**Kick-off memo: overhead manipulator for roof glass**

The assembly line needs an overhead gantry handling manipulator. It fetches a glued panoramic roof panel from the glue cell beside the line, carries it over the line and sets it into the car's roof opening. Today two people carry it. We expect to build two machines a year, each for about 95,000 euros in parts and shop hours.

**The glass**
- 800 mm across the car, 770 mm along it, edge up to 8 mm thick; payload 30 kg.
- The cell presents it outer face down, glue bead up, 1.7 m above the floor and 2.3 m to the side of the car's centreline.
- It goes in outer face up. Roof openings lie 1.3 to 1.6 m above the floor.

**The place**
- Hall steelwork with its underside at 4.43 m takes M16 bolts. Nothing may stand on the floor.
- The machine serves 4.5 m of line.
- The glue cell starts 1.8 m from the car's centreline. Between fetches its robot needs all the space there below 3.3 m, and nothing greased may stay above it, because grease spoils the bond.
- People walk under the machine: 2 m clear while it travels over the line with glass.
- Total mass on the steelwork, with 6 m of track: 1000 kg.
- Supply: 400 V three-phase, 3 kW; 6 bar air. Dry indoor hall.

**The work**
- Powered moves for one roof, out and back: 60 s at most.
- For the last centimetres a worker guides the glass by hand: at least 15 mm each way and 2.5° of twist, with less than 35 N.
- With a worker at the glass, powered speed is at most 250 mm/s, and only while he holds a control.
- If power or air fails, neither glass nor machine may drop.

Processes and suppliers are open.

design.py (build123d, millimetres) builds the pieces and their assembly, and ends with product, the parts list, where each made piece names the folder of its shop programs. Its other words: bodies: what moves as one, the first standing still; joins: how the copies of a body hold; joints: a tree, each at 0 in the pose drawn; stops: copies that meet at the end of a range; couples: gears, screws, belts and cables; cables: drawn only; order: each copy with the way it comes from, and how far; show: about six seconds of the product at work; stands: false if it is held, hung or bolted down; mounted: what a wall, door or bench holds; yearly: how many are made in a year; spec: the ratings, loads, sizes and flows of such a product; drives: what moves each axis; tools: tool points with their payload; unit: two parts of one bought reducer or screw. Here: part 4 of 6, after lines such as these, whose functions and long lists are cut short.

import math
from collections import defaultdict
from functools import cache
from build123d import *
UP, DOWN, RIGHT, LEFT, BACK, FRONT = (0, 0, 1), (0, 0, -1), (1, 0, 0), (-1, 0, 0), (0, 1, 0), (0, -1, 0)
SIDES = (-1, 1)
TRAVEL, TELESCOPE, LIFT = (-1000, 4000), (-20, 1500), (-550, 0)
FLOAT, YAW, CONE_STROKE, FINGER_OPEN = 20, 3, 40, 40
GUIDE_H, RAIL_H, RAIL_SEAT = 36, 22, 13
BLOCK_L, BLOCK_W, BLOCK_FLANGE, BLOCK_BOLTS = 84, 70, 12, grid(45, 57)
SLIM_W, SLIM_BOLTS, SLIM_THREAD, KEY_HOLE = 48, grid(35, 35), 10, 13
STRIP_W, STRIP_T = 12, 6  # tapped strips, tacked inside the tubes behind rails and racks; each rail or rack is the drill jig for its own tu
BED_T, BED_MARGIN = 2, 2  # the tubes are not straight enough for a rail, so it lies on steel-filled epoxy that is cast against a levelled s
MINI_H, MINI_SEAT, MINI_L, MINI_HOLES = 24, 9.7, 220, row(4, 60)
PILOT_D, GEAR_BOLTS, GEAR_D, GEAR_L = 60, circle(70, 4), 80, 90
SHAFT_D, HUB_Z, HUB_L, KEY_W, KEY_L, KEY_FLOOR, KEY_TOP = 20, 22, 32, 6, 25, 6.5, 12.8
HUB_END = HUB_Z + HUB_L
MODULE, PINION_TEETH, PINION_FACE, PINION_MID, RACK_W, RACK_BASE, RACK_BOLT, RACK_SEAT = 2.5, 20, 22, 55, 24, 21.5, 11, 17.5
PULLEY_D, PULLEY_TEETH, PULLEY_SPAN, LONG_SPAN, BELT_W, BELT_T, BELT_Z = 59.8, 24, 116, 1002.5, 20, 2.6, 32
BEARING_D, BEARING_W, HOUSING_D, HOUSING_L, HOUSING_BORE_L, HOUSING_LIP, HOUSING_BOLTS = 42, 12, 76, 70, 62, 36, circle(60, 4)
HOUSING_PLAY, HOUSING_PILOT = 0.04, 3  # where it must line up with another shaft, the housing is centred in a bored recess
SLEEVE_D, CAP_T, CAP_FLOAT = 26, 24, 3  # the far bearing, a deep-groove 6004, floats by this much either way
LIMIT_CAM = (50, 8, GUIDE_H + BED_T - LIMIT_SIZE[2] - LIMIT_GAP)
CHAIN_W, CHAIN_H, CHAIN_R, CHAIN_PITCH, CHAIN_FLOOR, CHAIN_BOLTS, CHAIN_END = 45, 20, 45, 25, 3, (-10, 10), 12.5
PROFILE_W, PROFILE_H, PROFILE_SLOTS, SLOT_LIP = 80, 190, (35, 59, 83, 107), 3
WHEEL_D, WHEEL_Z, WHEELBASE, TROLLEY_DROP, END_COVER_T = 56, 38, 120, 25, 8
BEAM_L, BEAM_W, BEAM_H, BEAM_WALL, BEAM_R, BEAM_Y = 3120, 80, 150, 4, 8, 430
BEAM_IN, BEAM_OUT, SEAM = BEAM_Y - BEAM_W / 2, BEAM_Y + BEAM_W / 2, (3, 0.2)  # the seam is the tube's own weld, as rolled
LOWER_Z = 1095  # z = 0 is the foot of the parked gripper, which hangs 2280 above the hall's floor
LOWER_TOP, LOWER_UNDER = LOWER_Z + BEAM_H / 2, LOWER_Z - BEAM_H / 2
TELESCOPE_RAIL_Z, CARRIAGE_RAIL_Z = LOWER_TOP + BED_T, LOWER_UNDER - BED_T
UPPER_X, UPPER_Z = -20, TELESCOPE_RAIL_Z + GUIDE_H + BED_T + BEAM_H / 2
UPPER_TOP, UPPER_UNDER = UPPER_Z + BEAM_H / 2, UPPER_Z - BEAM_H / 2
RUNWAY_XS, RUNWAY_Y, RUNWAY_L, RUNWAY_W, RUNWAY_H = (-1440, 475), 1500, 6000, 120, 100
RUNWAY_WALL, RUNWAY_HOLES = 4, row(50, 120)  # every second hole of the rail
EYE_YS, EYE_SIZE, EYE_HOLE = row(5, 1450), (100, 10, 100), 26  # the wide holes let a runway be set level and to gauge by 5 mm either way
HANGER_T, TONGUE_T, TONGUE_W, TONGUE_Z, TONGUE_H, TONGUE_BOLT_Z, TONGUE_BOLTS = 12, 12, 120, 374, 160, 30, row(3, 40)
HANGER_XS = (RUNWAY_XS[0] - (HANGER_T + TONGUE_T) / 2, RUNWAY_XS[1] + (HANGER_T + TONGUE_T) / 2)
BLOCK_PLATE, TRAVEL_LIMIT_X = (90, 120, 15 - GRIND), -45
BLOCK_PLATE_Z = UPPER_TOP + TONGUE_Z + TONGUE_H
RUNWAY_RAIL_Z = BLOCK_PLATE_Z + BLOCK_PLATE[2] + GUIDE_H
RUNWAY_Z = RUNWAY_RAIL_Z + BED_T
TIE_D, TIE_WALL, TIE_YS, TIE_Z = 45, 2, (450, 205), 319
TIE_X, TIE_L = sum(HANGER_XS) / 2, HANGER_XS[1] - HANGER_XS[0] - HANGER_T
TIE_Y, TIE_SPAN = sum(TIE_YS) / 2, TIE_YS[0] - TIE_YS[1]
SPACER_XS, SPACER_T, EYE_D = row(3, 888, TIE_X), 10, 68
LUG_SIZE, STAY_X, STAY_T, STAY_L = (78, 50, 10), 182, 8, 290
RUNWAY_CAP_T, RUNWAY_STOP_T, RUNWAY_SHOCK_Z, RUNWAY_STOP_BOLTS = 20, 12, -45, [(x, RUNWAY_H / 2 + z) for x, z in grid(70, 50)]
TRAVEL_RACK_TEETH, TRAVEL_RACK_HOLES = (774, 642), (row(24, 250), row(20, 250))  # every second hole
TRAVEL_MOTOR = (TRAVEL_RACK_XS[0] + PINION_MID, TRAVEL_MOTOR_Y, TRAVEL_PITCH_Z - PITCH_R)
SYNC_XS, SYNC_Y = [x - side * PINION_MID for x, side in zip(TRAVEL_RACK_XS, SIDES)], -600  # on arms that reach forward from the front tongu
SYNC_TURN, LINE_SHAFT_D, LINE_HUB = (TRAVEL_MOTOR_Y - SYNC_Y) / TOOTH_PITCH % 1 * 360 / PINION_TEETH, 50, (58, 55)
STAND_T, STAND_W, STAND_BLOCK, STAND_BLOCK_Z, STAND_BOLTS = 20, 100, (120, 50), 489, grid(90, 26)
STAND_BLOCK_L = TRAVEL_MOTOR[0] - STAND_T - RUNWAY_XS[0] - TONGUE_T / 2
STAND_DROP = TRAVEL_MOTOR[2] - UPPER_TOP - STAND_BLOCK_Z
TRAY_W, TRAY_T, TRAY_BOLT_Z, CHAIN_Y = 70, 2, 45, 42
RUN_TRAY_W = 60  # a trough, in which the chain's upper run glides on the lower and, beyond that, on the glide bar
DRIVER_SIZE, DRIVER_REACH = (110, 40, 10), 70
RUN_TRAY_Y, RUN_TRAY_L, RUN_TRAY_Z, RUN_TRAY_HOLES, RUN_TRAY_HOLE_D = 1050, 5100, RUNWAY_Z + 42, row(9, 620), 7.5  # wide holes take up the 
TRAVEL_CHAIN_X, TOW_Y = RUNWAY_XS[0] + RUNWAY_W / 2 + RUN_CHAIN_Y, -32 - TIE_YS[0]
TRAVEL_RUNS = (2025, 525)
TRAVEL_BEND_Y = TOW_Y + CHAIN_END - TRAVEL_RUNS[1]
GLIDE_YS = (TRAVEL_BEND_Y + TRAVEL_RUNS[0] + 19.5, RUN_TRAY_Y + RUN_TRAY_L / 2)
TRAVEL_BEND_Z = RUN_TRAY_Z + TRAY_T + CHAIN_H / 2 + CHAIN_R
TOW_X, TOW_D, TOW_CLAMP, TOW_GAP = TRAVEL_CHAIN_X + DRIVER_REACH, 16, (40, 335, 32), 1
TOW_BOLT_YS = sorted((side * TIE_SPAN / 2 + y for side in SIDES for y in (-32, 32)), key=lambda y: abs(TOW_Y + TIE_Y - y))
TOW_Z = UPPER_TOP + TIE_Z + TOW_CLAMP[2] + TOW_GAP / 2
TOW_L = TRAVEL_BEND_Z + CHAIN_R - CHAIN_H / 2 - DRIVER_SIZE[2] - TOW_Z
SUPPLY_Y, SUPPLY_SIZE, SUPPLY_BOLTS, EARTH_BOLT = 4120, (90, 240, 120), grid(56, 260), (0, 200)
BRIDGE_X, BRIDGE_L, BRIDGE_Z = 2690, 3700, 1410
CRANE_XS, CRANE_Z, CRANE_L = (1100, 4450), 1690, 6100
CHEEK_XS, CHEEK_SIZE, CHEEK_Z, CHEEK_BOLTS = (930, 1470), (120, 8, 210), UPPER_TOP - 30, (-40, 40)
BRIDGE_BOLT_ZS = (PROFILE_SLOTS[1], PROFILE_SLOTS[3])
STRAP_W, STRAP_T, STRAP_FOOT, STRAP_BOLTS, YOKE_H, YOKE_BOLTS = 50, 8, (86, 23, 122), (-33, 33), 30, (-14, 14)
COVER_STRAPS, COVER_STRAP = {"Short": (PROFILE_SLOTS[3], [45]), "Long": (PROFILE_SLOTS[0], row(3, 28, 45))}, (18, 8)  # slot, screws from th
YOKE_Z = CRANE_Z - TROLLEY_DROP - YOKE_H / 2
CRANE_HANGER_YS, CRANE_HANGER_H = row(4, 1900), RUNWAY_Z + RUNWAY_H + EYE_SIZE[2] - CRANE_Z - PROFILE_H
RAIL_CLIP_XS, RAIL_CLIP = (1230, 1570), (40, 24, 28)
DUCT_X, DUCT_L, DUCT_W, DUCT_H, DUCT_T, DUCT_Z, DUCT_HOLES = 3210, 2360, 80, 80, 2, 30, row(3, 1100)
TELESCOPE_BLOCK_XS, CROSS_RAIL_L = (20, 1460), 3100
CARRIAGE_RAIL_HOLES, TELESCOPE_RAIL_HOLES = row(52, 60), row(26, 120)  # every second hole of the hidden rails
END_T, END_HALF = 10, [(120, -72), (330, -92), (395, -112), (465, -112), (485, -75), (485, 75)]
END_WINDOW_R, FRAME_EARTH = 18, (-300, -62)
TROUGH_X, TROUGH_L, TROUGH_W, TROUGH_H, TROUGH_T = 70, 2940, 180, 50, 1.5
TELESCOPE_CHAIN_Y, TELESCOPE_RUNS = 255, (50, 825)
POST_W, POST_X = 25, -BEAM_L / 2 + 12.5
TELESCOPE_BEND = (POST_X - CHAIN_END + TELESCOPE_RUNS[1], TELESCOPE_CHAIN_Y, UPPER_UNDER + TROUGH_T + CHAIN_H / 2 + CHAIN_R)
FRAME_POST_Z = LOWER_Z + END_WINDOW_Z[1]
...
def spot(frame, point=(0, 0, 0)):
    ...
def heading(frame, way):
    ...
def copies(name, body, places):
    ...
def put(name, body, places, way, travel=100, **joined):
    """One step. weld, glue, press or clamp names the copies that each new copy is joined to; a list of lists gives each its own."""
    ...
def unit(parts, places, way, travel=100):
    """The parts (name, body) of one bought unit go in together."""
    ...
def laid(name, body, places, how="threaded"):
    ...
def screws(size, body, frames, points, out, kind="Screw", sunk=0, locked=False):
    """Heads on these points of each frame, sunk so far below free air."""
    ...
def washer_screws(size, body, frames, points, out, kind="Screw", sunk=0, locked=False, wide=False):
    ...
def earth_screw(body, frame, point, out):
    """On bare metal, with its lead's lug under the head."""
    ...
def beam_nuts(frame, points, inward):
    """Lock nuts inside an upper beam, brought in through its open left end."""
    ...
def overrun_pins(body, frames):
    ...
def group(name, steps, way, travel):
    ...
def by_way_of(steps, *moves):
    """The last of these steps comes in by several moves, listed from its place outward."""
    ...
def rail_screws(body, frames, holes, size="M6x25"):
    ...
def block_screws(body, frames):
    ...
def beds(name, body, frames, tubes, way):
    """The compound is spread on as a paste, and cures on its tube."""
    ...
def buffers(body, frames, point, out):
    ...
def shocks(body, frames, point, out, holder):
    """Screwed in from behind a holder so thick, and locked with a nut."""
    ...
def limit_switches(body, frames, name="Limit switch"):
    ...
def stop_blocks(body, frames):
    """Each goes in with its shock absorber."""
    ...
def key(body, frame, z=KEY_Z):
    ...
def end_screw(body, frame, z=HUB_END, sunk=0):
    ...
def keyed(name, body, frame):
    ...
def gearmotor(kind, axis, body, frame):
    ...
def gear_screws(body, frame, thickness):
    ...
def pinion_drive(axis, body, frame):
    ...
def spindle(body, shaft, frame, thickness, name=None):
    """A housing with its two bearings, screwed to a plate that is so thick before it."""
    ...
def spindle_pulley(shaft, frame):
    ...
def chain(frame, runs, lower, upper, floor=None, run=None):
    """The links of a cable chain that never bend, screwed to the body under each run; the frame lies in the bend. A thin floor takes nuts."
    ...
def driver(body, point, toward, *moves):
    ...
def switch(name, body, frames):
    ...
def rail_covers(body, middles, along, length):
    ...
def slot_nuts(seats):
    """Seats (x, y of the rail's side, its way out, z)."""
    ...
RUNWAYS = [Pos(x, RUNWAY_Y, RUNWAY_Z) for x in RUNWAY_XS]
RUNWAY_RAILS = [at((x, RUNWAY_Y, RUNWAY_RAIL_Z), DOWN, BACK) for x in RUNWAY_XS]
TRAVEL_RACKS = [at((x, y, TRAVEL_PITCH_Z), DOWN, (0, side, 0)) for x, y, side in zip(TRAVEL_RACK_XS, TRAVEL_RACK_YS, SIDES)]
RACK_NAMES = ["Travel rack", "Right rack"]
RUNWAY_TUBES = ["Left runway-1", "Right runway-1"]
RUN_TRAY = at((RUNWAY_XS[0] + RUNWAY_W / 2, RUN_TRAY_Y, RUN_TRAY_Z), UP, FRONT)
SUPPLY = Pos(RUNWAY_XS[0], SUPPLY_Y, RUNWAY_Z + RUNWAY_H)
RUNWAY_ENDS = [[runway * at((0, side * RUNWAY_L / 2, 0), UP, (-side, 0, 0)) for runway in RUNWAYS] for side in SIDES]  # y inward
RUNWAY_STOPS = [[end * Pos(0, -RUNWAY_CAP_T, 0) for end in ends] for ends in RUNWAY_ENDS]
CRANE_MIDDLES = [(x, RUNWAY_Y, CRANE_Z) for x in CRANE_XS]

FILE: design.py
runway_steps = [
    *put("Left runway", "runway", RUNWAYS[0], DOWN),
    *put("Runway eye", "runway", [RUNWAYS[0] * Pos(0, y, RUNWAY_H) for y in EYE_YS], UP, weld=["Left runway-1"]),
    *put("Right runway", "runway", RUNWAYS[1], DOWN),
    *put("Runway eye", "runway", [RUNWAYS[1] * Pos(0, y, RUNWAY_H) for y in EYE_YS], UP, weld=["Right runway-1"]),
    *put("Runway strip", "runway", [runway * at((0, 0, RUNWAY_WALL), UP, BACK) for runway in RUNWAYS], BACK, RUNWAY_L, weld=[[tube] for tube in RUNWAY_TUBES]),
    *[step for name, frame, tube in zip(RACK_NAMES, TRAVEL_RACKS, RUNWAY_TUBES)
      for step in put(f"{name} strip", "runway", frame * at((0, RACK_W / 2 + RUNWAY_WALL, -RACK_BOLT), BACK, RIGHT), BACK, RUNWAY_L, weld=[tube])],
    *[step for end in RUNWAY_ENDS for step in put("Runway cap", "runway", end, heading(end[0], FRONT), weld=[[tube] for tube in RUNWAY_TUBES])],
    *put("Limit cam", "runway", [at((RUNWAY_XS[0] + TRAVEL_LIMIT_X, BEAM_Y + end + side * LIMIT_CAM[0] / 2, RUNWAY_Z), UP, BACK) for end, side in zip(TRAVEL, SIDES)], DOWN, 30, weld=RUNWAY_TUBES[:1]),
    *beds("Runway rail bed", "runway", RUNWAY_RAILS, RUNWAY_TUBES, DOWN),
    *put("Runway rail", "runway", RUNWAY_RAILS, DOWN),
    *rail_screws("runway", RUNWAY_RAILS, RUNWAY_HOLES),
    *[step for name, frame, holes in zip(RACK_NAMES, TRAVEL_RACKS, TRAVEL_RACK_HOLES) for step in put(name, "runway", frame, heading(frame, FRONT))
      + screws("M6x30", "runway", frame, [(x, RACK_W / 2 - RACK_SEAT, -RACK_BOLT) for x in holes], FRONT, sunk=20)],
    *group("trough", put("Runway tray", "runway", RUN_TRAY, DOWN)
           + put("Glide bar", "runway", at((TRAVEL_CHAIN_X, sum(GLIDE_YS) / 2, RUN_TRAY_Z + TRAY_T + CHAIN_H), DOWN, BACK), UP, weld=["Runway tray-1"]), RIGHT, 100),
    *washer_screws("M5x10", "runway", RUN_TRAY, [(x, TRAY_T, TRAY_BOLT_Z) for x in RUN_TRAY_HOLES], BACK, sunk=RUN_TRAY_W, locked=True, wide=True),
    *put("Supply box", "runway", SUPPLY, UP),
    *screws("M5x12", "runway", SUPPLY, level(SUPPLY_BOLTS, FOOT_T), UP),
    *earth_screw("runway", SUPPLY, (*EARTH_BOLT, 0), UP),
    *put("Crane runway", "runway", [at(p, UP, BACK) for p in CRANE_MIDDLES], DOWN),
    *[step for y in CRANE_HANGER_YS for step in put("Crane hanger", "runway", [at((x, RUNWAY_Y + y, CRANE_Z + PROFILE_H), UP, BACK) for x in CRANE_XS], BACK, CRANE_L,
                                                    clamp=[["Crane runway-1"], ["Crane runway-2"]])],
]

# ---------------------------------------------------------------- upper frame with the aluminium bridge
UPPER_BEAMS = ["Front upper beam-1", "Rear upper beam-1"]
HANGERS = [Pos(x, 0, UPPER_TOP) for x in HANGER_XS]
TIE_HEIGHT = UPPER_TOP + TIE_Z
TIES = [["Tie tube-1", "Tie tube-2"], ["Tie tube-3", "Tie tube-4"]]
CHEEKS = [[at((x, side * BEAM_IN, CHEEK_Z), UP, (side, 0, 0)) for x in CHEEK_XS] for side in SIDES]
STOP_LUGS = [Pos(x, BEAM_OUT, STOP_LUG_Z) * Rot(0, turn, 0) for x, turn in zip(STOP_LUG_XS, (0, 180))]
TELESCOPE_LIMITS = [at((x, BEAM_OUT, TELESCOPE_LIMIT_Z), BACK, RIGHT) for x in TELESCOPE_LIMIT_XS]
TRAVEL_LIMIT = at((RUNWAY_XS[0] + TRAVEL_LIMIT_X, BEAM_Y, BLOCK_PLATE_Z + BLOCK_PLATE[2]), UP, BACK)
TELESCOPE_BLOCKS = [Pos(x, side * BEAM_Y, TELESCOPE_RAIL_Z) for side in SIDES for x in TELESCOPE_BLOCK_XS]
BRIDGE_MIDDLES = [(BRIDGE_X, side * BEAM_Y, BRIDGE_Z) for side in SIDES]
DUCT = Pos(DUCT_X, -BEAM_Y - PROFILE_W / 2, BRIDGE_Z + DUCT_Z)
STAY = Pos(STAY_X, -TIE_YS[1], TIE_HEIGHT)
UPPER_BOX = Pos(UPPER_BOX_X, BEAM_Y, UPPER_TOP)

upper_weldment = [
    *put("Front upper beam", "bridge", Pos(UPPER_X, -BEAM_Y, UPPER_Z), DOWN),
    *put("Left hanger", "bridge", HANGERS[0], UP, weld=UPPER_BEAMS),
    *put("Rear upper beam", "bridge", Pos(UPPER_X, BEAM_Y, UPPER_Z), DOWN),
    *put("Tie tube", "bridge", [Pos(TIE_X, side * y, TIE_HEIGHT) for side in SIDES for y in TIE_YS], RIGHT, weld=["Left hanger-1", "Right hanger-1"]),
    *[step for x in SPACER_XS[:2] for step in put("Tube spacer", "bridge", [Pos(x, side * TIE_Y, TIE_HEIGHT) for side in SIDES], RIGHT, TIE_L, weld=TIES)],
    *put("Switch stay", "bridge", STAY, RIGHT, 400, weld=["Tie tube-2"]),
    *put("Tube spacer", "bridge", [Pos(SPACER_XS[2], side * TIE_Y, TIE_HEIGHT) for side in SIDES], RIGHT, 150, weld=TIES),
    *put("Right hanger", "bridge", HANGERS[1], RIGHT, weld=UPPER_BEAMS),
    *put("Tow lug", "bridge", HANGERS[1] * Pos(HANGER_T / 2, -TIE_YS[0], TIE_Z), RIGHT, weld=["Right hanger-1"]),
    *put("Trough", "bridge", Pos(TROUGH_X, BEAM_IN - TROUGH_W / 2, UPPER_UNDER), DOWN, weld=UPPER_BEAMS[1:]),
    *put("Stop lug", "bridge", STOP_LUGS, BACK, 50, weld=UPPER_BEAMS[1:]),
    *put("Screw wall", "bridge", Pos(WALL_X, SCREW_Y, SCREW_Z), BACK, weld=UPPER_BEAMS[1:]),
    *put("Wall rib", "bridge", Pos(WALL_X + HOUSING_PILOT, RIB_Y, UPPER_TOP), UP, weld=[UPPER_BEAMS[1], "Screw wall-1"]),
    *put("Far wall", "bridge", Pos(FAR_WALL_X, SCREW_Y, SCREW_Z), BACK, weld=UPPER_BEAMS[1:]),
    *put("Bridge cheek", "bridge", CHEEKS[0], BACK, weld=UPPER_BEAMS[:1]),
    *put("Bridge cheek", "bridge", CHEEKS[1], FRONT, weld=UPPER_BEAMS[1:]),
]


def tongue(number, x, y, inward):
    frame, plate, switched = Pos(x, y, UPPER_TOP + TONGUE_Z), Pos(x, y, BLOCK_PLATE_Z), (x, y) == (RUNWAY_XS[0], BEAM_Y)
    steps = put("Drive tongue" if switched else "Front tongue" if y < 0 else "Tongue", "bridge", frame, DOWN)
    steps += put("Switch plate" if switched else "Block plate", "bridge", plate, UP, weld=steps[0]["put"]) + put("Flange block", "bridge", at((x, y, RUNWAY_RAIL_Z), DOWN, BACK), UP) \
        + screws("M8x25", "bridge", plate, level(BLOCK_PLATE_HOLES, 0), DOWN) + limit_switches("bridge", [TRAVEL_LIMIT] if switched else [])
    return group(f"tongue {number}", steps, UP, 100) + screws("M12x25", "bridge", frame, [(inward * TONGUE_T / 2, u, TONGUE_BOLT_Z) for u in TONGUE_BOLTS], (inward, 0, 0))


def trolley(number, x, y):
    frame, yoke = at((x, y, CRANE_Z), UP, BACK), Pos(x, y, YOKE_Z)
    wheels = [copies("Trolley wheels", f"wheels {2 * number + k - 1}", frame * at((side * WHEELBASE / 2, 0, WHEEL_Z), BACK))[0] for k, side in enumerate(SIDES)]
    straps = [at((x, y + side * PROFILE_W / 2, BRIDGE_Z), UP, (side, 0, 0)) for side in SIDES]
    steps = [{"put": copies("Trolley body", "bridge", frame) + wheels, "from": UP, "travel": 100}] + put("Yoke", "bridge", yoke, DOWN, 60) \
        + put("Nut M16", "bridge", yoke * Pos(0, 0, -YOKE_H / 2 - 14.8), DOWN, 25) \
        + [step for strap in straps for step in put("Strap", "bridge", strap, heading(strap, BACK), 30)] + screws("M8x20", "bridge", straps, upright(STRAP_YOKE_HOLES, STRAP_T), BACK)
    return group(f"trolley {number}", steps, UP, 200) + screws("M8x16", "bridge", straps, upright(STRAP_RAIL_HOLES, STRAP_T), BACK, sunk=50)


NUT_SEATS = [(x + u, side * BEAM_IN, -side, BRIDGE_Z + z) for side in SIDES for x in CHEEK_XS for u in CHEEK_BOLTS for z in BRIDGE_BOLT_ZS]
NUT_SEATS += [(x + u, side * BEAM_Y + out * PROFILE_W / 2, out, BRIDGE_Z + z) for side in SIDES for out in SIDES for x in CRANE_XS for u, z in STRAP_RAIL_HOLES]
COVER_CORNER = Pos(BRIDGE_X - BRIDGE_L / 2, -BEAM_Y - PROFILE_W / 2, BRIDGE_Z)
NUT_SEATS += [(COVER_CORNER.position.X + x, COVER_CORNER.position.Y, -1, BRIDGE_Z + z) for z, holes in COVER_STRAPS.values() for x in holes]
NUT_SEATS += [(DUCT_X + x, -BEAM_Y - PROFILE_W / 2, -1, BRIDGE_Z + PROFILE_SLOTS[2]) for x in DUCT_HOLES]

bridge_steps = [
    *upper_weldment,
    *beds("Block bed", "bridge", [frame * Pos(0, 0, GUIDE_H + BED_T) for frame in TELESCOPE_BLOCKS], [beam for beam in UPPER_BEAMS for _ in TELESCOPE_BLOCK_XS], DOWN),
    *put("Slim block", "bridge", TELESCOPE_BLOCKS, DOWN),
    *[step for frame in TELESCOPE_BLOCKS for step in by_way_of(screws("M6x12", "bridge", frame, level(SLIM_BOLTS, GUIDE_H + BED_T + BEAM_WALL), UP, locked=True), (0, 0, BEAM_H + 20), (0, frame.position.Y, 0))],
    *shocks("bridge", STOP_LUGS, (STOP_LUG[0] / 2, STOP_LUG_HOLE, 0), RIGHT, STOP_LUG[0]),
    *limit_switches("bridge", TELESCOPE_LIMITS),
    *[step for k, (x, y, inward) in enumerate((x, side * BEAM_Y, -s) for x, s in zip(RUNWAY_XS, SIDES) for side in SIDES) for step in tongue(k + 1, x, y, inward)],
    *put("Bridge profile", "bridge", [Pos(*p) for p in BRIDGE_MIDDLES], UP, 150),
    *[step for x in RAIL_CLIP_XS[::-1] for step in put("Rail clip", "bridge", Pos(x, -BEAM_Y, BRIDGE_Z + PROFILE_H), LEFT, x - BRIDGE_X + BRIDGE_L / 2 + RAIL_CLIP[0], clamp=["Bridge profile-1"])],
    *slot_nuts(NUT_SEATS),
    *screws("M8x16", "bridge", CHEEKS[0] + CHEEKS[1], upright(CHEEK_HOLES, -CHEEK_SIZE[1]), FRONT),
    *rail_covers("bridge", BRIDGE_MIDDLES, RIGHT, BRIDGE_L),
    *[step for name, (z, holes) in COVER_STRAPS.items() for step in put(f"{name} cover strap", "bridge", COVER_CORNER * Pos(0, 0, z), FRONT, 20)
      + screws("M8x16", "bridge", COVER_CORNER, [(x, -COVER_STRAP[1], z) for x in holes], FRONT)],
    *[step for k, (x, y) in enumerate((x, side * BEAM_Y) for x in CRANE_XS for side in SIDES) for step in trolley(k + 1, x, y)],
    *put("Cable duct", "bridge", DUCT, FRONT),
    *screws("M8x10", "bridge", DUCT, [(x, -DUCT_T, PROFILE_SLOTS[2] - DUCT_Z) for x in DUCT_HOLES], FRONT, locked=True),
    *put("Drive box", "bridge", UPPER_BOX, UP, 30),
    *screws("M6x20", "bridge", UPPER_BOX, level(BOX_BOLTS, FOOT_T), UP),
    *beam_nuts(UPPER_BOX, level(BOX_BOLTS, -BEAM_WALL), DOWN),
    *earth_screw("bridge", HANGERS[0], (HANGER_T / 2, *HANGER_EARTH), RIGHT),
    *switch("Zone switch", "bridge", [STAY * at((STAY_T / 2, 0, 22 - STAY_L), UP, BACK)]),
    *put("Collar half", "bridge", STAY * at((-STAY_T / 2, 0, 0), LEFT, UP), UP, 40, clamp=["Tie tube-2"]),
    *put("Collar half", "bridge", STAY * at((-STAY_T / 2, 0, 0), LEFT, DOWN), DOWN, 40, clamp=["Tie tube-2"]),
]

TRAVEL_DRIVE = at(TRAVEL_MOTOR, LEFT, FRONT)
SYNC_WAY = (0, -math.cos(math.radians(SYNC_TURN)), math.sin(math.radians(SYNC_TURN)))
SYNC_ENDS = [at((x, SYNC_Y, TRAVEL_MOTOR[2]), (side, 0, 0), SYNC_WAY) for x, side in zip(SYNC_XS, SIDES)]
STANDS = [at((x, y, TRAVEL_MOTOR[2]), UP, (-side, 0, 0)) for x, y, side in ((*TRAVEL_MOTOR[:2], -1), (SYNC_XS[0], SYNC_Y, -1), (SYNC_XS[1], SYNC_Y, 1))]  # x inward
STAND_BLOCKS = [stand * Pos(-STAND_T - STAND_BLOCK_L / 2, 0, -STAND_DROP) for stand in STANDS]
TOW_CLAMP_AT = Pos(TOW_X, -TIE_Y, TIE_HEIGHT)
TRAVEL_CHAIN = at((TRAVEL_CHAIN_X, TRAVEL_BEND_Y, TRAVEL_BEND_Z), UP, FRONT)
TOW_FACE = TOW_CLAMP[2] + TOW_GAP / 2


def sync_end(number):
    stand, frame = STANDS[number], SYNC_ENDS[number - 1]
    return put("Shaft stand", "bridge", stand, UP) + spindle("bridge", "line shaft", stand * at((0, 0, 0), LEFT, FRONT), STAND_T, f"line shaft {number}") \
        + put("Drive shaft", "line shaft", frame, heading(frame, DOWN), 125) + key("line shaft", frame, DRIVE_KEY_ZS[1]) \
        + put("Hub sleeve", "line shaft", frame, heading(frame, UP), 60) + keyed("Pinion", "line shaft", frame) + end_screw("line shaft", frame)


travel_steps = [
    *group("upper frame", bridge_steps, FRONT, 2400),
    *[step for plates in RUNWAY_STOPS for step in [
        *put("Runway stop", "runway", plates, heading(plates[0], FRONT)),
        *shocks("runway", plates, (0, 0, RUNWAY_SHOCK_Z), BACK, RUNWAY_STOP_T),
        *screws("M8x30", "runway", plates, upright(RUNWAY_STOP_BOLTS, -RUNWAY_STOP_T), FRONT)]],
    *rail_covers("runway", CRANE_MIDDLES, BACK, CRANE_L),
    *put("Stand block", "bridge", STAND_BLOCKS[0], BACK),
    *put("Stand block", "bridge", STAND_BLOCKS[1:], FRONT),
    *screws("M10x30", "bridge", STAND_BLOCKS, sideways(STAND_BOLTS, -STAND_BLOCK_L / 2 - TONGUE_T), LEFT),
    *group("travel drive", put("Travel stand", "bridge", STANDS[0], LEFT) + pinion_drive("travel", "bridge", TRAVEL_DRIVE), RIGHT, 100),
    *screws("M10x40", "bridge", STANDS[0], sideways(STAND_BOLTS, 0, z=-STAND_DROP), RIGHT),
    *by_way_of(group("line shaft", sync_end(1) + put("Line shaft", "line shaft", SYNC_ENDS[0], RIGHT, 50) + group("right pinion", sync_end(2), RIGHT, 50), DOWN, 10), (0, 0, -10), (0, -300, 0), (0, 0, -1200)),
    *screws("M10x40", "bridge", STANDS[1:], sideways(STAND_BOLTS, 0, z=-STAND_DROP), RIGHT),
    *put("Tow clamp", "bridge", TOW_CLAMP_AT, UP, 40),
    *put("Tow clamp", "bridge", TOW_CLAMP_AT * Rot(0, 180, 0), DOWN, 40),
    *put("Tow rod", "bridge", Pos(TOW_X, TOW_Y, TOW_Z), UP),
    *screws("M8x80", "bridge", TOW_CLAMP_AT, [(0, y, -TOW_FACE) for y in TOW_BOLT_YS], DOWN, locked=True),
    *put("Nut M8", "bridge", [TOW_CLAMP_AT * Pos(0, y, TOW_FACE) for y in TOW_BOLT_YS[1:]], UP, 20),
    *driver("bridge", (TOW_X, TOW_Y, TOW_Z + TOW_L), LEFT),
    *chain(TRAVEL_CHAIN, TRAVEL_RUNS, "runway", "bridge", TRAY_T),
]

# ---------------------------------------------------------------- lower frame
LOWER_BEAMS = ["Front lower beam-1", "Rear lower beam-1"]
TELESCOPE_RAILS = [Pos(0, side * BEAM_Y, TELESCOPE_RAIL_Z) for side in SIDES]
CARRIAGE_RAILS = [at((0, side * BEAM_Y, CARRIAGE_RAIL_Z), DOWN, RIGHT) for side in SIDES]
LEFT_END = Pos(-(BEAM_L + END_T) / 2, 0, LOWER_Z)
CARRIAGE_RACK, CROSS_TRAY = Pos(CARRIAGE_RACK_X, CARRIAGE_RACK_Y, CARRIAGE_PITCH_Z), Pos(CROSS_TRAY_X, -BEAM_IN, CROSS_TRAY_Z)
CAM_STRIP, FRAME_POST = Pos(CAM_X, BEAM_IN, LOWER_Z + CAM_Z), (POST_X, TELESCOPE_CHAIN_Y - DRIVER_REACH, FRAME_POST_Z)


def carriage_rail(side):
    """The rail goes on with its blocks, which are pushed aside for the screws under them."""
    frame, xs = CARRIAGE_RAILS[side > 0], [LIFT_X + s * DECK_BLOCK_X for s in SIDES]
    rail_step = put("Carriage rail", "telescope", frame, DOWN)
    block_steps = [put("Flange block", "carriage", frame * Pos(x, 0, 0), RIGHT, 2000)[0] for x in xs]
    hidden = [h for h in CARRIAGE_RAIL_HOLES if any(abs(h - x) < BLOCK_L / 2 + 10 for x in xs)]
    aside = {step["put"][0]: [2 * BLOCK_L, 0, 0] for step in block_steps}
    return group(f"carriage rail {side + 2}", rail_step + block_steps, DOWN, 100) + rail_screws("telescope", frame, [h for h in CARRIAGE_RAIL_HOLES if h not in hidden]) \
        + [{**step, "aside": aside} for step in rail_screws("telescope", frame, hidden)]


lower_steps = [
    *put("Front lower beam", "telescope", Pos(0, -BEAM_Y, LOWER_Z), DOWN),
    *put("End plate", "telescope", LEFT_END, LEFT, weld=LOWER_BEAMS),
    *put("Rear lower beam", "telescope", Pos(0, BEAM_Y, LOWER_Z), RIGHT),
    *put("Telescope strip", "telescope", [Pos(0, side * BEAM_Y, LOWER_TOP - BEAM_WALL - STRIP_T) for side in SIDES], RIGHT, BEAM_L, weld=[[beam] for beam in LOWER_BEAMS]),
    *put("Carriage strip", "telescope", [Pos(0, side * BEAM_Y, LOWER_UNDER + BEAM_WALL) for side in SIDES], RIGHT, BEAM_L, weld=[[beam] for beam in LOWER_BEAMS]),
    *put("Carriage rack strip", "telescope", CARRIAGE_RACK * at((0, RACK_W / 2 + BEAM_WALL, -RACK_BOLT), BACK, RIGHT), RIGHT, BEAM_L, weld=LOWER_BEAMS[1:]),
    *put("End plate", "telescope", Pos((BEAM_L + END_T) / 2, 0, LOWER_Z), RIGHT, weld=LOWER_BEAMS),
    *put("Nut pad", "telescope", Pos(NUT_X, BEAM_OUT, LOWER_Z + NUT_PAD_Z), BACK, weld=LOWER_BEAMS[1:]),
    *put("Frame post", "telescope", Pos(*FRAME_POST), RIGHT, weld=["End plate-1"]),
    *put("Limit cam", "telescope", [Pos(LIFT_X + end + side * LIMIT_CAM[0] / 2, CARRIAGE_LIMIT_Y, LOWER_UNDER) for end, side in zip(CARRIAGE, SIDES)], DOWN, 30, weld=LOWER_BEAMS[1:]),
    *put("Edge trim", "telescope", LEFT_END, LEFT, 20),
    *earth_screw("telescope", LEFT_END, (END_T / 2, *FRAME_EARTH), RIGHT),
    *beds("Telescope rail bed", "telescope", TELESCOPE_RAILS, LOWER_BEAMS, UP),
    *beds("Carriage rail bed", "telescope", CARRIAGE_RAILS, LOWER_BEAMS, DOWN),
    *put("Telescope rail", "telescope", TELESCOPE_RAILS, UP),
    *rail_screws("telescope", TELESCOPE_RAILS, TELESCOPE_RAIL_HOLES),
    *carriage_rail(-1),
    *carriage_rail(1),
    *put("Carriage rack", "telescope", CARRIAGE_RACK, FRONT),
    *screws("M6x30", "telescope", CARRIAGE_RACK, [(x, RACK_W / 2 - RACK_SEAT, -RACK_BOLT) for x in CARRIAGE_RACK_HOLES], FRONT, sunk=20),
    *put("Cam strip", "telescope", CAM_STRIP, FRONT),
    *screws("M4x12", "telescope", CAM_STRIP, [(x, -CAM_SIZE[1], CAM_BOLT_Z) for x in CAM_HOLES], FRONT),
    *put("Carriage tray", "telescope", CROSS_TRAY, BACK),
    *screws("M4x8", "telescope", CROSS_TRAY, [(x, TRAY_T, TRAY_BOLT_Z) for x in CROSS_TRAY_HOLES], BACK, locked=True),
]

SADDLE, NUT_ARM, NUT_AT = Pos(SADDLE_X, -BEAM_Y, UPPER_TOP), Pos(NUT_X, ARM_Y, LOWER_Z + NUT_PAD_Z), Pos(NUT_X, SCREW_Y, SCREW_Z)
MAIN_DRIVE, DRIVE_SHAFT, LONG_SCREW = at((DRIVE_X, DRIVE_Y, DRIVE_Z), LEFT, DOWN), at((WALL_X, DRIVE_Y, DRIVE_Z), LEFT, DOWN), at((WALL_X, SCREW_Y, SCREW_Z), LEFT, UP)
COUPLING_SWITCH = at((SADDLE_X + SADDLE_SWITCH_X, DRIVE_Y, UPPER_TOP + SADDLE_T + RISER_H), UP, BACK)
ROLLER, OVER_THE_WALL = LONG_SCREW * Pos(ROLLER_AT[1], ROLLER_AT[0], 0), [(0, 0, 100), (0, 300, 0), (200, 0, 0), (0, 0, 1200)]
LONG_NUT_AT = NUT_AT * at((NUT_BLOCK[0] / 2, 0, 0), RIGHT, UP)
SCREW_CAP = at((FAR_WALL_X + WALL_T, SCREW_Y, SCREW_Z), LEFT, UP)
TELESCOPE_CHAIN, CARRIAGE_CHAIN = Pos(*TELESCOPE_BEND), Pos(*CARRIAGE_BEND)

telescope_steps = [
    *group("lower frame", lower_steps, RIGHT, 3300),
    *group("saddle", [
        *put("Drive saddle", "bridge", SADDLE, DOWN),
        *put("Motor disc", "bridge", Pos(DRIVE_X, DRIVE_Y, DRIVE_Z), UP, weld=["Drive saddle-1"]),
        *put("Bearing wall", "bridge", Pos(WALL_X, DRIVE_Y, DRIVE_Z), UP, weld=["Drive saddle-1"]),
        *put("Switch riser", "bridge", COUPLING_SWITCH, UP, weld=["Drive saddle-1"]),
    ], UP, 100),
    *screws("M6x20", "bridge", SADDLE, [(x, -BEAM_W / 2 - SADDLE_T, SADDLE_FRONT_Z) for x in SADDLE_FRONT_XS], FRONT),
    *screws("M6x20", "bridge", SADDLE, [(x, SADDLE_TOP_Y, SADDLE_T) for x in SADDLE_TOP_XS], UP),
    *beam_nuts(SADDLE, [(x, BEAM_WALL - BEAM_W / 2, SADDLE_FRONT_Z) for x in SADDLE_FRONT_XS], BACK),
    *beam_nuts(SADDLE, [(x, SADDLE_TOP_Y, -BEAM_WALL) for x in SADDLE_TOP_XS], DOWN),
    *limit_switches("bridge", [COUPLING_SWITCH], "Coupling switch"),
    *spindle("bridge", "telescope output", DRIVE_SHAFT, WALL_T - HOUSING_PILOT),
    *spindle("bridge", "telescope screw", LONG_SCREW, WALL_T - HOUSING_PILOT),
    *group("nut arm", [
        *put("Nut arm", "telescope", NUT_ARM, FRONT),
        *put("Nut shim", "telescope", NUT_AT * Pos(0, -NUT_REACH, 0), BACK),
        *put("Nut block", "telescope", NUT_AT, BACK),
        *screws("M8x30", "telescope", NUT_ARM, upright(NUT_BLOCK_BOLTS, 0, z=ARM_RISE), FRONT),
        *put("Telescope ball nut", "telescope", LONG_NUT_AT, RIGHT),
        *screws("M8x25", "telescope", LONG_NUT_AT, level(nut_bolts(LONG_NUT), NUT_FLANGE_T), UP),
    ], BACK, 200),
    *screws("M12x30", "telescope", NUT_ARM, upright(NUT_PAD_BOLTS, ARM_T), BACK),
    *put("Telescope ball screw", "telescope screw", LONG_SCREW, RIGHT, 1900),
    *unit([("Far bearing outer ring", "bridge"), ("Far bearing inner ring", "telescope screw")], SCREW_CAP * Pos(0, 0, -CAP_FLOAT - BEARING_W), RIGHT, 30),
    *put("Circlip", "telescope screw", SCREW_CAP * Pos(0, 0, -CAP_FLOAT - BEARING_W - CLIP_T), RIGHT, 10, snap=["Telescope ball screw-1"]),
    *put("Bearing cap", "bridge", SCREW_CAP, RIGHT, 30),
    *washer_screws("M6x35", "bridge", SCREW_CAP, level(HOUSING_BOLTS, -CAP_T), DOWN),
    *put("Drive shaft", "telescope output", DRIVE_SHAFT, RIGHT, 125),
    *key("telescope output", DRIVE_SHAFT, DRIVE_KEY_ZS[1]),
    *unit([("Safety coupling", "telescope output"), ("Coupling hub", "telescope output"), ("Trip ring", "telescope output")], MAIN_DRIVE, RIGHT, 240),
    *group("telescope motor", gearmotor("Telescope drive", "telescope", "bridge", MAIN_DRIVE) + key("telescope output", MAIN_DRIVE), RIGHT, 100),
    *[step for x, y in GEAR_BOLTS for step in by_way_of(screws("M6x25", "bridge", MAIN_DRIVE, [(x, y, DISC_T)], UP), (-27, 0, 0), heading(MAIN_DRIVE, (0, 1.6 * y, 0)), (0, 0, 150))],
    *spindle_pulley("telescope output", DRIVE_SHAFT),
    *end_screw("telescope output", DRIVE_SHAFT),
    *spindle_pulley("telescope screw", LONG_SCREW),
    *end_screw("telescope screw", LONG_SCREW),
    *laid("Telescope belt", "bridge", at((WALL_X - BELT_Z - BELT_W / 2, SCREW_Y, SCREW_Z), RIGHT, BACK), "wound"),
    *by_way_of(unit([("Roller stud", "bridge"), ("Tension roller", "roller")], ROLLER, LEFT), (-45, 0, 0), *OVER_THE_WALL),
    *by_way_of(put("Washer M10", "bridge", ROLLER * at((0, 0, -HOUSING_PILOT), DOWN), RIGHT), (20, 0, 0), *OVER_THE_WALL),
    *by_way_of(put("Nut M10", "bridge", ROLLER * at((0, 0, -HOUSING_PILOT - WASHERS["Washer M10"][2]), DOWN), RIGHT), (20, 0, 0), *OVER_THE_WALL),
    *driver("telescope", (*FRAME_POST[:2], FRAME_POST_Z + FRAME_POST_L), BACK, (-200, 0, 0)),
    *chain(TELESCOPE_CHAIN, TELESCOPE_RUNS, "bridge", "telescope", TROUGH_T),
]

# ---------------------------------------------------------------- lift
DECK, FLIP = Pos(LIFT_X, 0, DECK_Z), Pos(LIFT_X, 0, FLIP_Z)


def lift_guides(y, heights):
    """Rails on a face at y that looks to the front, or their blocks."""
    return [DECK * at((side * LIFT_RAIL_X, y, z), FRONT, UP) for side in SIDES for z in heights]


def idler(number):
    frame, body = DECK * at((0, IDLER_Y, IDLER_ZS[number - 1]), RIGHT, UP), f"idler {number}"
    steps = put("Idler", body, frame, UP)
    for way, turn in ((RIGHT, Rot(0, 0, 0)), (LEFT, Rot(180, 0, 0))):
        steps += unit([("Idler bearing outer ring", body), ("Idler bearing inner ring", "stage")], frame * turn * Pos(0, 0, IDLER_W / 2 - IDLER_BEARING[1]), way, 20)
    steps += put("Idler axle", "stage", frame * Pos(0, 0, -LUG_IN), RIGHT)
    steps += put("Axle spacer", "stage", frame * Pos(0, 0, IDLER_W / 2), RIGHT, 10) + put("Axle spacer", "stage", frame * Pos(0, 0, -LUG_IN), LEFT, 10)
    return group(body, steps, (UP, DOWN)[number - 1], 250) + screws("M8x25", "stage", frame, [(0, 0, LUG_IN + LUG_T)], UP, sunk=PLATE_HALF - LUG_IN - LUG_T, locked=True) \
        + screws("M8x25", "stage", frame, [(0, 0, -LUG_IN - LUG_T)], DOWN, sunk=PLATE_HALF - LUG_IN - LUG_T, locked=True)

STAGE_TUBES, SLIDE_TUBES = ["Stage tube-1", "Stage tube-2"], ["Slide tube-1", "Slide tube-2"]
NUT_PLATE_AT = DECK * Pos(0, LIFT_SCREW_Y, NUT_PLATE_Z)
STAGE_BLOCKS, SLIDE_BLOCKS = lift_guides(BACK_Y, STAGE_BLOCK_ZS), lift_guides(STAGE_PLATE_Y, LIFT_BLOCK_ZS)
FRAME_RAILS, STAGE_RAILS = lift_guides(BACK_Y, [LIFT_RAIL_Z]), lift_guides(STAGE_PLATE_Y, [LIFT_RAIL_Z])
LIFT_SPINDLE, LIFT_DRIVE, LIFT_NUT_AT = DECK * Pos(0, LIFT_SCREW_Y, 0), DECK * at((0, LIFT_MOTOR_Y, 0), UP, RIGHT), NUT_PLATE_AT * Rot(180, 0, 0)
FLIP_DRIVE, FLIP_RING = FLIP * at((0, SLIDE_Y, 0), FRONT, RIGHT), FLIP * at((0, RING_Y, 0), FRONT, RIGHT)
SIDE_PLATES = [DECK * Pos(side * (FRAME_IN + SIDE_T / 2), 0, 0) for side in SIDES]
ANCHOR, SLIDE_PLATE = DECK * Pos(0, REAR_STRAND, ANCHOR_Z), DECK * Pos(0, SLIDE_PLATE_Y, 0)
MAST = FLIP * Pos(MAST_X - 10, MAST_Y, 0)
MAST_TOP, SLIDE_CLAMP = MAST * Pos(0, 0, MAST_Z + MAST_SIZE[2]), DECK * Pos(0, FRONT_STRAND, SLIDE_CLAMP_Z)
ANCHOR_POSTS = [ANCHOR * Pos(side * ANCHOR_POST_X, ANCHOR_T, ANCHOR_POST_Z) for side in SIDES]
STRAIN_SENSORS = [post * at((0, ANCHOR_POST_L / 2, -ANCHOR_POST[1] / 2), BACK, LEFT) for post in ANCHOR_POSTS]
CARRIAGE_LIMIT = DECK * Pos(0, CARRIAGE_LIMIT_Y, DECK_T)
LIFT_CHAIN = DECK * at(LIFT_BEND, FRONT, DOWN)

stage_steps = [
    *put("Stage plate", "stage", DECK * Pos(0, STAGE_PLATE_Y, 0), FRONT),
    *put("Idler lug", "stage", [DECK * Pos(side * (LUG_IN + LUG_T / 2), IDLER_Y, z) for side in SIDES for z in (IDLER_ZS[0] + TAKE_UP + 0.5, IDLER_ZS[1])], BACK, weld=["Stage plate-1"]),
    *put("Stage tube", "stage", [DECK * Pos(side * LIFT_RAIL_X, STAGE_TUBE_Y + STAGE_TUBE_D / 2, LIFT_TOP) for side in SIDES], BACK, weld=["Stage plate-1"]),
    *put("Nut plate", "stage", NUT_PLATE_AT, BACK, weld=STAGE_TUBES),
    *put("Block pad", "stage", [DECK * Pos(side * LIFT_RAIL_X, PAD_Y, PAD_Z) for side in SIDES], BACK, weld=[[tube] for tube in STAGE_TUBES]),
    *put("Lift rail", "stage", STAGE_RAILS, FRONT),
    *rail_screws("stage", STAGE_RAILS, LIFT_RAIL_HOLES, "M6x20"),
    *put("Guide block", "stage", STAGE_BLOCKS, BACK),
    *block_screws("stage", STAGE_BLOCKS),
    *[step for side in SIDES for step in buffers("stage", [NUT_PLATE_AT], (side * ANCHOR_POST_X, NUT_BUFFER_Y, 0), DOWN)],
    *put("Lift ball nut", "stage", LIFT_NUT_AT, DOWN, 30),
    *screws("M6x25", "stage", LIFT_NUT_AT, level(nut_bolts(LIFT_NUT), NUT_FLANGE_T), UP),
    *idler(1),
]

slide_steps = [
    *put("Slide plate", "slide", SLIDE_PLATE, BACK),
    *put("Slide tube", "slide", [DECK * Pos(side * LIFT_RAIL_X, SLIDE_Y + SLIDE_TUBE_D / 2, LIFT_TOP) for side in SIDES], FRONT, weld=["Slide plate-1"]),
    *put("Head plate", "slide", FLIP * Pos(0, SLIDE_Y, 0), FRONT, weld=SLIDE_TUBES),
    *put("Guide block", "slide", SLIDE_BLOCKS, BACK),
    *block_screws("slide", SLIDE_BLOCKS),
    *put("Clamp block", "slide", SLIDE_CLAMP * Rot(0, 0, 180), BACK),
    *put("Belt clamp", "slide", SLIDE_CLAMP, BACK),
    *washer_screws("M6x45", "slide", SLIDE_PLATE, upright(CLAMP_BOLTS[2:], 0, z=SLIDE_CLAMP_Z), FRONT),
    *washer_screws("M6x35", "slide", SLIDE_CLAMP, upright(CLAMP_BOLTS[:2], -CLAMP_BLOCK_T), FRONT),
    *put("Mast post", "slide", [FLIP * at((MAST_X, SLIDE_Y - HEAD_T, z), FRONT, RIGHT) for z in MAST_BOLT_ZS], FRONT),
    *screws("M8x35", "slide", FLIP, [(MAST_X, SLIDE_Y, z) for z in MAST_BOLT_ZS], BACK),
    *put("Hose mast", "slide", MAST, FRONT),
    *screws("M8x40", "slide", MAST, [(10, -MAST_SIZE[1], z) for z in MAST_BOLT_ZS], FRONT),
    *put("Mast cap", "slide", MAST_TOP, UP, 20),
    *screws("M5x20", "slide", MAST_TOP, [(x, -MAST_SIZE[1] / 2, MAST_CAP[2]) for x in MAST_CAP_BOLTS], UP, locked=True),
]

lift_steps = [
    *put("Back plate", "carriage", DECK * Pos(0, BACK_Y, 0), BACK),
    *put("Lift rail", "carriage", FRAME_RAILS, FRONT),
    *rail_screws("carriage", FRAME_RAILS, LIFT_RAIL_HOLES),
    *[step for side, plate in zip(SIDES, SIDE_PLATES) for step in [
        *put("Side plate", "carriage", plate, (side, 0, 0)),
        *put("Wing", "carriage", plate * at((side * SIDE_T / 2, WING_Y + WING_T / 2, 0), UP, (side, 0, 0)), (side, 0, 0)),
        *screws("M8x35", "carriage", plate, sideways(WING_HOLES, -side * SIDE_T / 2), (-side, 0, 0))]],
    *put("Cross rod", "carriage", [DECK * at((-FRAME_IN, ROD_Y, z), RIGHT) for z in ROD_ZS], FRONT),
    *[step for side, plate in zip(SIDES, SIDE_PLATES) for step in screws("M8x35", "carriage", plate, sideways(SIDE_HOLES, side * SIDE_T / 2), (side, 0, 0))],
    *group("plate", [
        *put("Carriage plate", "carriage", DECK, UP),
        *spindle("carriage", "lift screw", LIFT_SPINDLE, DECK_T),
        *[step for point in level(DECK_BUFFERS, 0) for step in buffers("carriage", [DECK], point, DOWN)],
        *put("Chain block", "carriage", DECK * Pos(0, CHAIN_BLOCK_Y, 0), DOWN),
        *screws("M6x35", "carriage", DECK, level(CHAIN_BLOCK_HOLES, DECK_T), UP),
        *put("Carriage post", "carriage", DECK * Pos(DECK_POST_X, DECK_POST_Y, DECK_T), UP),
        *screws("M8x40", "carriage", DECK, [(DECK_POST_X, DECK_POST_Y, 0)], DOWN),
    ], UP, 100),
    *screws("M8x35", "carriage", DECK, level(FRAME_TOP_HOLES, DECK_T), UP),
    *group("stage", stage_steps, DOWN, 950),
    *put("Lift ball screw", "lift screw", LIFT_SPINDLE, DOWN, 1050),
    *group("belt anchor", [
        *put("Anchor plate", "carriage", ANCHOR, FRONT),
        *put("Anchor post", "carriage", ANCHOR_POSTS, BACK, weld=["Anchor plate-1"]),
        *switch("Strain sensor", "carriage", STRAIN_SENSORS),
        *put("Belt clamp", "carriage", ANCHOR * Rot(0, 0, 180), FRONT),
        *screws("M6x20", "carriage", ANCHOR, upright(CLAMP_BOLTS, ANCHOR_T), BACK),
    ], DOWN, 320),
    *screws("M8x35", "carriage", DECK, upright(ANCHOR_HOLES, BACK_Y + BACK_T, z=ANCHOR_Z), BACK),
    *group("slide", slide_steps, DOWN, 950),
    *idler(2),
    *laid("Lift belt", "stage", [DECK * at((side * LIFT_BELT_X, IDLER_Y, IDLER_ZS[0]), RIGHT, DOWN) for side in SIDES]),  # open lengths that end in the anchor's clamp, drawn endless
    *put("Motor flange", "carriage", LIFT_DRIVE, UP, 30),
    *washer_screws("M6x20", "carriage", LIFT_DRIVE, level(FLANGE_BOLTS, DECK_T + FLANGE_RIM[1]), UP, wide=True),
    *put("Plate grommet", "carriage", DECK * Pos(*MOTOR_CABLE_WAY), UP, 30),
    *gearmotor("Screw drive", "lift", "carriage", LIFT_DRIVE),
    *gear_screws("carriage", LIFT_DRIVE, DECK_T),
    *keyed("Pulley", "lift output", LIFT_DRIVE),
    *end_screw("lift output", LIFT_DRIVE),
    *spindle_pulley("lift screw", LIFT_SPINDLE),
    *laid("Drive belt", "carriage", LIFT_SPINDLE * at((0, 0, BELT_Z + BELT_W / 2), UP, BACK), "wound"),  # it goes on together with its two pulleys
    *key("lift screw", LIFT_SPINDLE, KEY_Z + HUB_L),
    *put("Brake pillar", "carriage", [LIFT_SPINDLE * Pos(*p) for p in level(BRAKE_BOLTS, DECK_T)], UP),
    *unit([("Brake stator", "carriage"), ("Brake rotor", "lift screw")], LIFT_SPINDLE, UP),
    *screws("M6x110", "carriage", LIFT_SPINDLE, level(BRAKE_BOLTS, BRAKE_Z + BRAKE_T), UP),
    *end_screw("lift screw", LIFT_SPINDLE, HUB_END + HUB_L, 30),
    *put("Drive box", "carriage", DECK * Pos(0, DECK_BOX_Y, DECK_T), UP),
    *screws("M6x20", "carriage", DECK, level(BOX_BOLTS, DECK_T + FOOT_T, y=DECK_BOX_Y), UP),
    *earth_screw("carriage", DECK, (*DECK_EARTH, DECK_T), UP),
    *limit_switches("carriage", [CARRIAGE_LIMIT]),
    *put("Air service unit", "carriage", DECK * Pos(*AIR_UNIT_AT, DECK_T), UP),
    *screws("M6x30", "carriage", DECK, level(AIR_UNIT_BOLTS, 0, *AIR_UNIT_AT), DOWN),
    *chain(LIFT_CHAIN, LIFT_RUNS, "slide", "carriage", run="Lift chain run"),
    *gearmotor("Turnover drive", "turnover", "slide", FLIP_DRIVE),
    *gear_screws("slide", FLIP_DRIVE, HEAD_T),
    *put("Ring spacer", "slide", FLIP_RING * Pos(0, 0, -RING_SPACER_T), FRONT, 60),
    *unit([("Turnover bearing outer ring", "slide"), ("Turnover bearing inner ring", "gripper")], FLIP_RING, FRONT, 60),
    *put("Turnover hub", "gripper", FLIP * at((0, ROOT_Y, 0), BACK, RIGHT), FRONT, 40),
    *put("Locking assembly", "gripper", FLIP_DRIVE, FRONT, 40, clamp=["Turnover hub-1", "Turnover drive gear output-1"]),
    *screws("M5x35", "slide", FLIP_RING, level(ring_bolts(BIG_RING, True), BIG_RING[2] - RING_CBORE), UP),  # tightened once the hub has centred the bearing
    *overrun_pins("slide", [FLIP * at(point, FRONT) for point in upright(OVERRUN_STOPS, SLIDE_Y - HEAD_T)]),
]
BODIES["gripper"] += BODIES.pop("turnover output")

CARRIAGE_STAND = DECK * Pos(*CARRIAGE_MOTOR)
CARRIAGE_DRIVE = CARRIAGE_STAND * at((0, 0, 0), BACK, UP)
STAND_SENSOR = CARRIAGE_STAND * at((STAND_SWITCH[0], STAND_T, STAND_SWITCH[1]), UP, LEFT)

carriage_steps = [
    *group("lift", lift_steps, DOWN, 300),
    *screws("M8x30", "carriage", DECK, level(DECK_BLOCK_HOLES, 0), DOWN),
    *by_way_of(group("carriage drive", put("Carriage stand", "carriage", CARRIAGE_STAND, BACK) + pinion_drive("carriage", "carriage", CARRIAGE_DRIVE)
                     + switch("Zone switch", "carriage", [STAND_SENSOR]), FRONT, 30), (0, -30, 0), (0, 0, 36), (700, 0, 0), (0, 0, -1200)),
    *screws("M8x40", "carriage", DECK, level(STAND_HOLES, 0), DOWN),
    *stop_blocks("carriage", [DECK * at((side * DECK_STOP_X, DECK_STOP_Y, DECK_T), UP, (0, -side, 0)) for side in SIDES]),
    *driver("carriage", spot(DECK, (DECK_POST_X, DECK_POST_Y, DECK_T + DECK_POST_L)), FRONT, (0, 200, 0), (0, 0, 1200)),
    *chain(CARRIAGE_CHAIN, CARRIAGE_RUNS, "telescope", "carriage", TRAY_T),
]

# ---------------------------------------------------------------- gripper
CHEST = FLIP * Pos(0, 0, CHEST_RISE)
FLOAT_AT = CHEST * Pos(0, FLOAT_Y, 0)
BASE_TOP, CHEST_OUT = BASE_Z + BASE_T, CHEST_IN + CHEST_T
CHEST_SIDES = ["Gripper side-1", "Gripper side-2"]
OUTSIDES = [CHEST * at((side * CHEST_OUT, 0, 0), UP, (side, 0, 0)) for side in SIDES]  # x outward
NOSE = CHEST * Pos(0, CHEST_END + NOSE_L / 2, NOSE_Z)
YAW_RING = FLOAT_AT * Pos(0, 0, TABLE_Z + FLOAT_T + YAW_SHIM_T)
CYLINDERS = [FLOAT_AT * Pos(0, y, BASE_Z) for y in CONE_YS]
BUSHES = [FLOAT_AT * Pos(0, y, BUSH_Z) for y in CONE_YS]
FRONT_ARM, FINGER_ARMS = FLOAT_AT * Pos(0, FRONT_ARM_Y, ARM_Z), [FLOAT_AT * Pos(0, y, ARM_Z) for y in FINGER_ARM_YS]
SWINGS = [arm * at((side * SWING_X, 0, -SWING_SIZE[2] / 2), UP, (side, 0, 0)) for arm in FINGER_ARMS for side in SIDES]
SWINGS += [FLOAT_AT * at((side * REAR_SWING_X, REAR_SWING_Y, ARM_Z - SWING_SIZE[2] / 2), UP, BACK) for side in SIDES]
CUPS = [FLOAT_AT * Pos(side * CUP_X, y, SPINE_Z) for side in SIDES for y in CUP_YS]
SENSOR_HOLDER = FRONT_ARM * Pos(SENSOR_X, -ARM_W / 2, BAR_T / 2)


def outside(y, z=0):
    return [frame * Pos(0, side * y, z) for side, frame in zip(SIDES, OUTSIDES)]


def each(name, body, frames, out, travel=60, **joined):
    """One step a frame, each from its own side."""
    return [step for k, frame in enumerate(frames) for step in put(name, body, frame, heading(frame, out), travel, **{kind: [others[k]] for kind, others in joined.items()})]


def stop_pins(body, points):
    return put("Stop pin", body, [FLOAT_AT * Pos(*p) for p in points], UP, 40) + screws("M6x45", body, FLOAT_AT, [(x, y, z + PIN_L) for x, y, z in points], UP)


def float_guides(under, over, z, blocks, along):
    """Two rails at height z on one body, and four blocks for the next."""
    k = along.index(1)
    rails = [FLOAT_AT * at((*[0 if i == k else side * abs(blocks[0][i]) for i in (0, 1)], z), UP, along) for side in SIDES]
    steps = put("Float rail", under, rails, UP, 30) + screws("M4x16", under, rails, [(x, 0, MINI_SEAT) for x in MINI_HOLES], UP)
    for side in SIDES:
        steps += put("Float block", over, [FLOAT_AT * at((*p, z), UP, along) for p in blocks if p[k] * side > 0], [side * v for v in along], 100)
    return steps


def finger(number, frame):
    body, lever = f"finger {number}", frame * Rot(0, FINGER_OPEN, 0)
    face = lever * at((0, -LEVER_Y - LEVER_T, 0), FRONT)
    steps = [{"put": copies("Swing clamp", "cup frame", frame) + copies("Swing clamp shaft", body, lever), "from": DOWN, "travel": 50}]
    steps += put("Finger lever", body, lever * Pos(0, -LEVER_Y, 0), heading(lever, FRONT), 20) + washer_screws("M6x12", body, face, [(0, 0, 0)], UP, locked=True)
    steps += put("Finger pad", body, lever * Pos(0, -LEVER_Y, 0), heading(lever, BACK), 20) + screws("M5x25", body, lever, upright(PAD_BOLTS, PAD_T - PAD_CBORE - LEVER_Y), BACK, locked=True)
    return group(body, steps, DOWN, 100) + screws("M6x25", "cup frame", frame, [(x, 0, SWING_SIZE[2] / 2 + BAR_T) for x in SWING_BOLTS], UP)


def cup(number, frame):
    steps = unit([("Suction cup", "cup frame"), ("Cup stem", "cup frame")], frame, UP) + put("Thin nut M12", "cup frame", frame * Pos(0, 0, BAR_T), DOWN, 50)
    return group(f"cup {number}", steps, UP, 60) + put("Thin nut M12", "cup frame", frame * Pos(0, 0, -6), DOWN, 28)


def lock(number, frame):
    """The pin goes on its rod with thread lock."""
    body = f"lock {number}"
    steps = unit([("Lock cylinder", "gripper"), ("Lock piston", body)], frame, DOWN) + put("Lock cone", body, frame * Pos(0, 0, ROD_TOP), UP, 20)
    return put("Lock guide", "gripper", frame * Pos(0, 0, BASE_T), UP) + group(body, steps, DOWN, 120) + screws("M5x80", "gripper", frame, level(CYLINDER_BOLTS, CYLINDER_CBORE - CYLINDER_SIZE[2]), DOWN)


def glass_guides(name, size, frames):
    return each(name, "cup frame", frames, FRONT, 30) + washer_screws("M6x40" if size[1] > 20 else "M6x30", "cup frame", frames, [(x, -size[1], 0) for x in GUIDE_BOLTS], FRONT)


def hand_switch(name, box, way, z):
    """Its nut comes in through the top of the handle box."""
    seat, inward = box * at([GRIP_W / 2 * v + z * w for v, w in zip(way, UP)], way), [-26 * v for v in heading(box, way)]
    return put(name, "cup frame", seat, heading(seat, UP), 40) + by_way_of(put("Button nut", "cup frame", seat * at((0, 0, -HANDLE_WALL), DOWN), UP), inward, (0, 0, 100))


def handle(number):
    side, tube, box = SIDES[number - 1], GRIPS[number - 1] * Pos(CHEST_IN - GRIP_X, 0, 0), f"Handle box-{number}"
    frame, plate = GRIPS[number - 1], CHEST * Pos(side * GRIP_X, HANDLE_Y, HANDLE_Z + GRIP_TOP)
    steps = put("Handle box", "cup frame", frame, UP) + put("Handle", "cup frame", tube * Pos(HANDLE_L / 2, 0, 0), (-side, 0, 0), weld=[box]) + put("Handle plate", "cup frame", plate, UP, weld=[box])
    steps += put("Handle plug", "cup frame", tube * at((HANDLE_L, 0, 0), RIGHT, UP), (side, 0, 0), 30, press=[f"Handle-{number}"])
    steps += hand_switch("Enabling button", frame, RIGHT, BUTTON_Z) + hand_switch("Joystick", frame, LEFT, JOYSTICK_Z)
    steps += put("Box plug", "cup frame", plate * Pos(0, 0, GRIP_PLATE[2]), UP, 30, press=[f"Handle plate-{number}"])
    return by_way_of(group(f"handle {number}", steps, DOWN, 4), (0, 0, -4), (side * 400, 0, 0)) + screws("M6x25", "cup frame", plate, level(GRIP_PLATE_BOLTS, GRIP_PLATE[2] + BAR_T), UP)


GRIPS = [frame * Pos(GRIP_X - CHEST_OUT, 0, 0) for frame in outside(HANDLE_Y, HANDLE_Z)]

gripper_frame = [
    *put("Root plate", "gripper", FLIP * Pos(0, ROOT_Y, 0), BACK),
    *put("Gripper side", "gripper", [CHEST * Pos(side * (CHEST_IN + CHEST_T / 2), 0, 0) for side in SIDES], FRONT, weld=["Root plate-1"]),
    *put("Tie rod", "gripper", [CHEST * Pos(0, y, TIE_ROD_Z) for y in TIE_ROD_YS], DOWN, weld=CHEST_SIDES),
    *put("Nose plate", "gripper", NOSE, UP, weld=CHEST_SIDES),
    *put("Hose arm", "gripper", FLIP * at((-CHEST_OUT, HOSE_Y, 0), LEFT), LEFT, weld=CHEST_SIDES[:1]),
    *overrun_pins("gripper", [FLIP * at((OVERRUN_R, ROOT_Y, 0), BACK)]),
    *unit([("Stop button box", "gripper"), ("Stop button guard", "gripper"), ("Stop button", "gripper")], NOSE, DOWN),
    *screws("M5x16", "gripper", NOSE, [(x, 0, NOSE_T) for x in STOP_BOX_BOLTS], UP),
]

float_steps = [
    *put("Float base", "gripper", FLOAT_AT * Pos(0, 0, BASE_Z), DOWN),
    *put("Valve island", "gripper", CHEST * Pos(0, VALVE_Y, BASE_TOP), UP),
    *screws("M5x20", "gripper", CHEST, level(VALVE_BOLTS, BASE_Z, y=VALVE_Y), DOWN),
    *float_guides("gripper", "float plate", BASE_TOP, Y_BLOCKS, BACK),
    *put("Float plate", "float plate", FLOAT_AT * Pos(0, 0, MIDDLE_Z), UP),
    *screws("M4x16", "float plate", FLOAT_AT, level(mini_holes(Y_BLOCKS), MIDDLE_Z + FLOAT_T), UP),
    *stop_pins("gripper", [(0, side * Y_PIN, BASE_TOP) for side in SIDES]),
    *float_guides("float plate", "float table", MIDDLE_Z + FLOAT_T, X_BLOCKS, RIGHT),
    *put("Float table", "float table", FLOAT_AT * Pos(0, 0, TABLE_Z), UP),
    *screws("M4x16", "float table", FLOAT_AT, level(mini_holes(X_BLOCKS), TABLE_Z + FLOAT_T), UP),
    *stop_pins("float plate", [(side * X_PIN, 0, MIDDLE_Z + FLOAT_T) for side in SIDES]),
    *put("Outer yaw shim", "float table", YAW_RING * Pos(0, 0, -YAW_SHIM_T), UP),
    *unit([("Yaw bearing outer ring", "float table"), ("Yaw bearing inner ring", "cup frame")], YAW_RING, UP),
    *screws("M5x20", "float table", YAW_RING, level(ring_bolts(SMALL_RING, True), SMALL_RING[2] - RING_CBORE), UP),
    *stop_pins("float table", [(0, side * YAW_PIN_Y, TABLE_Z + FLOAT_T) for side in SIDES]),
]
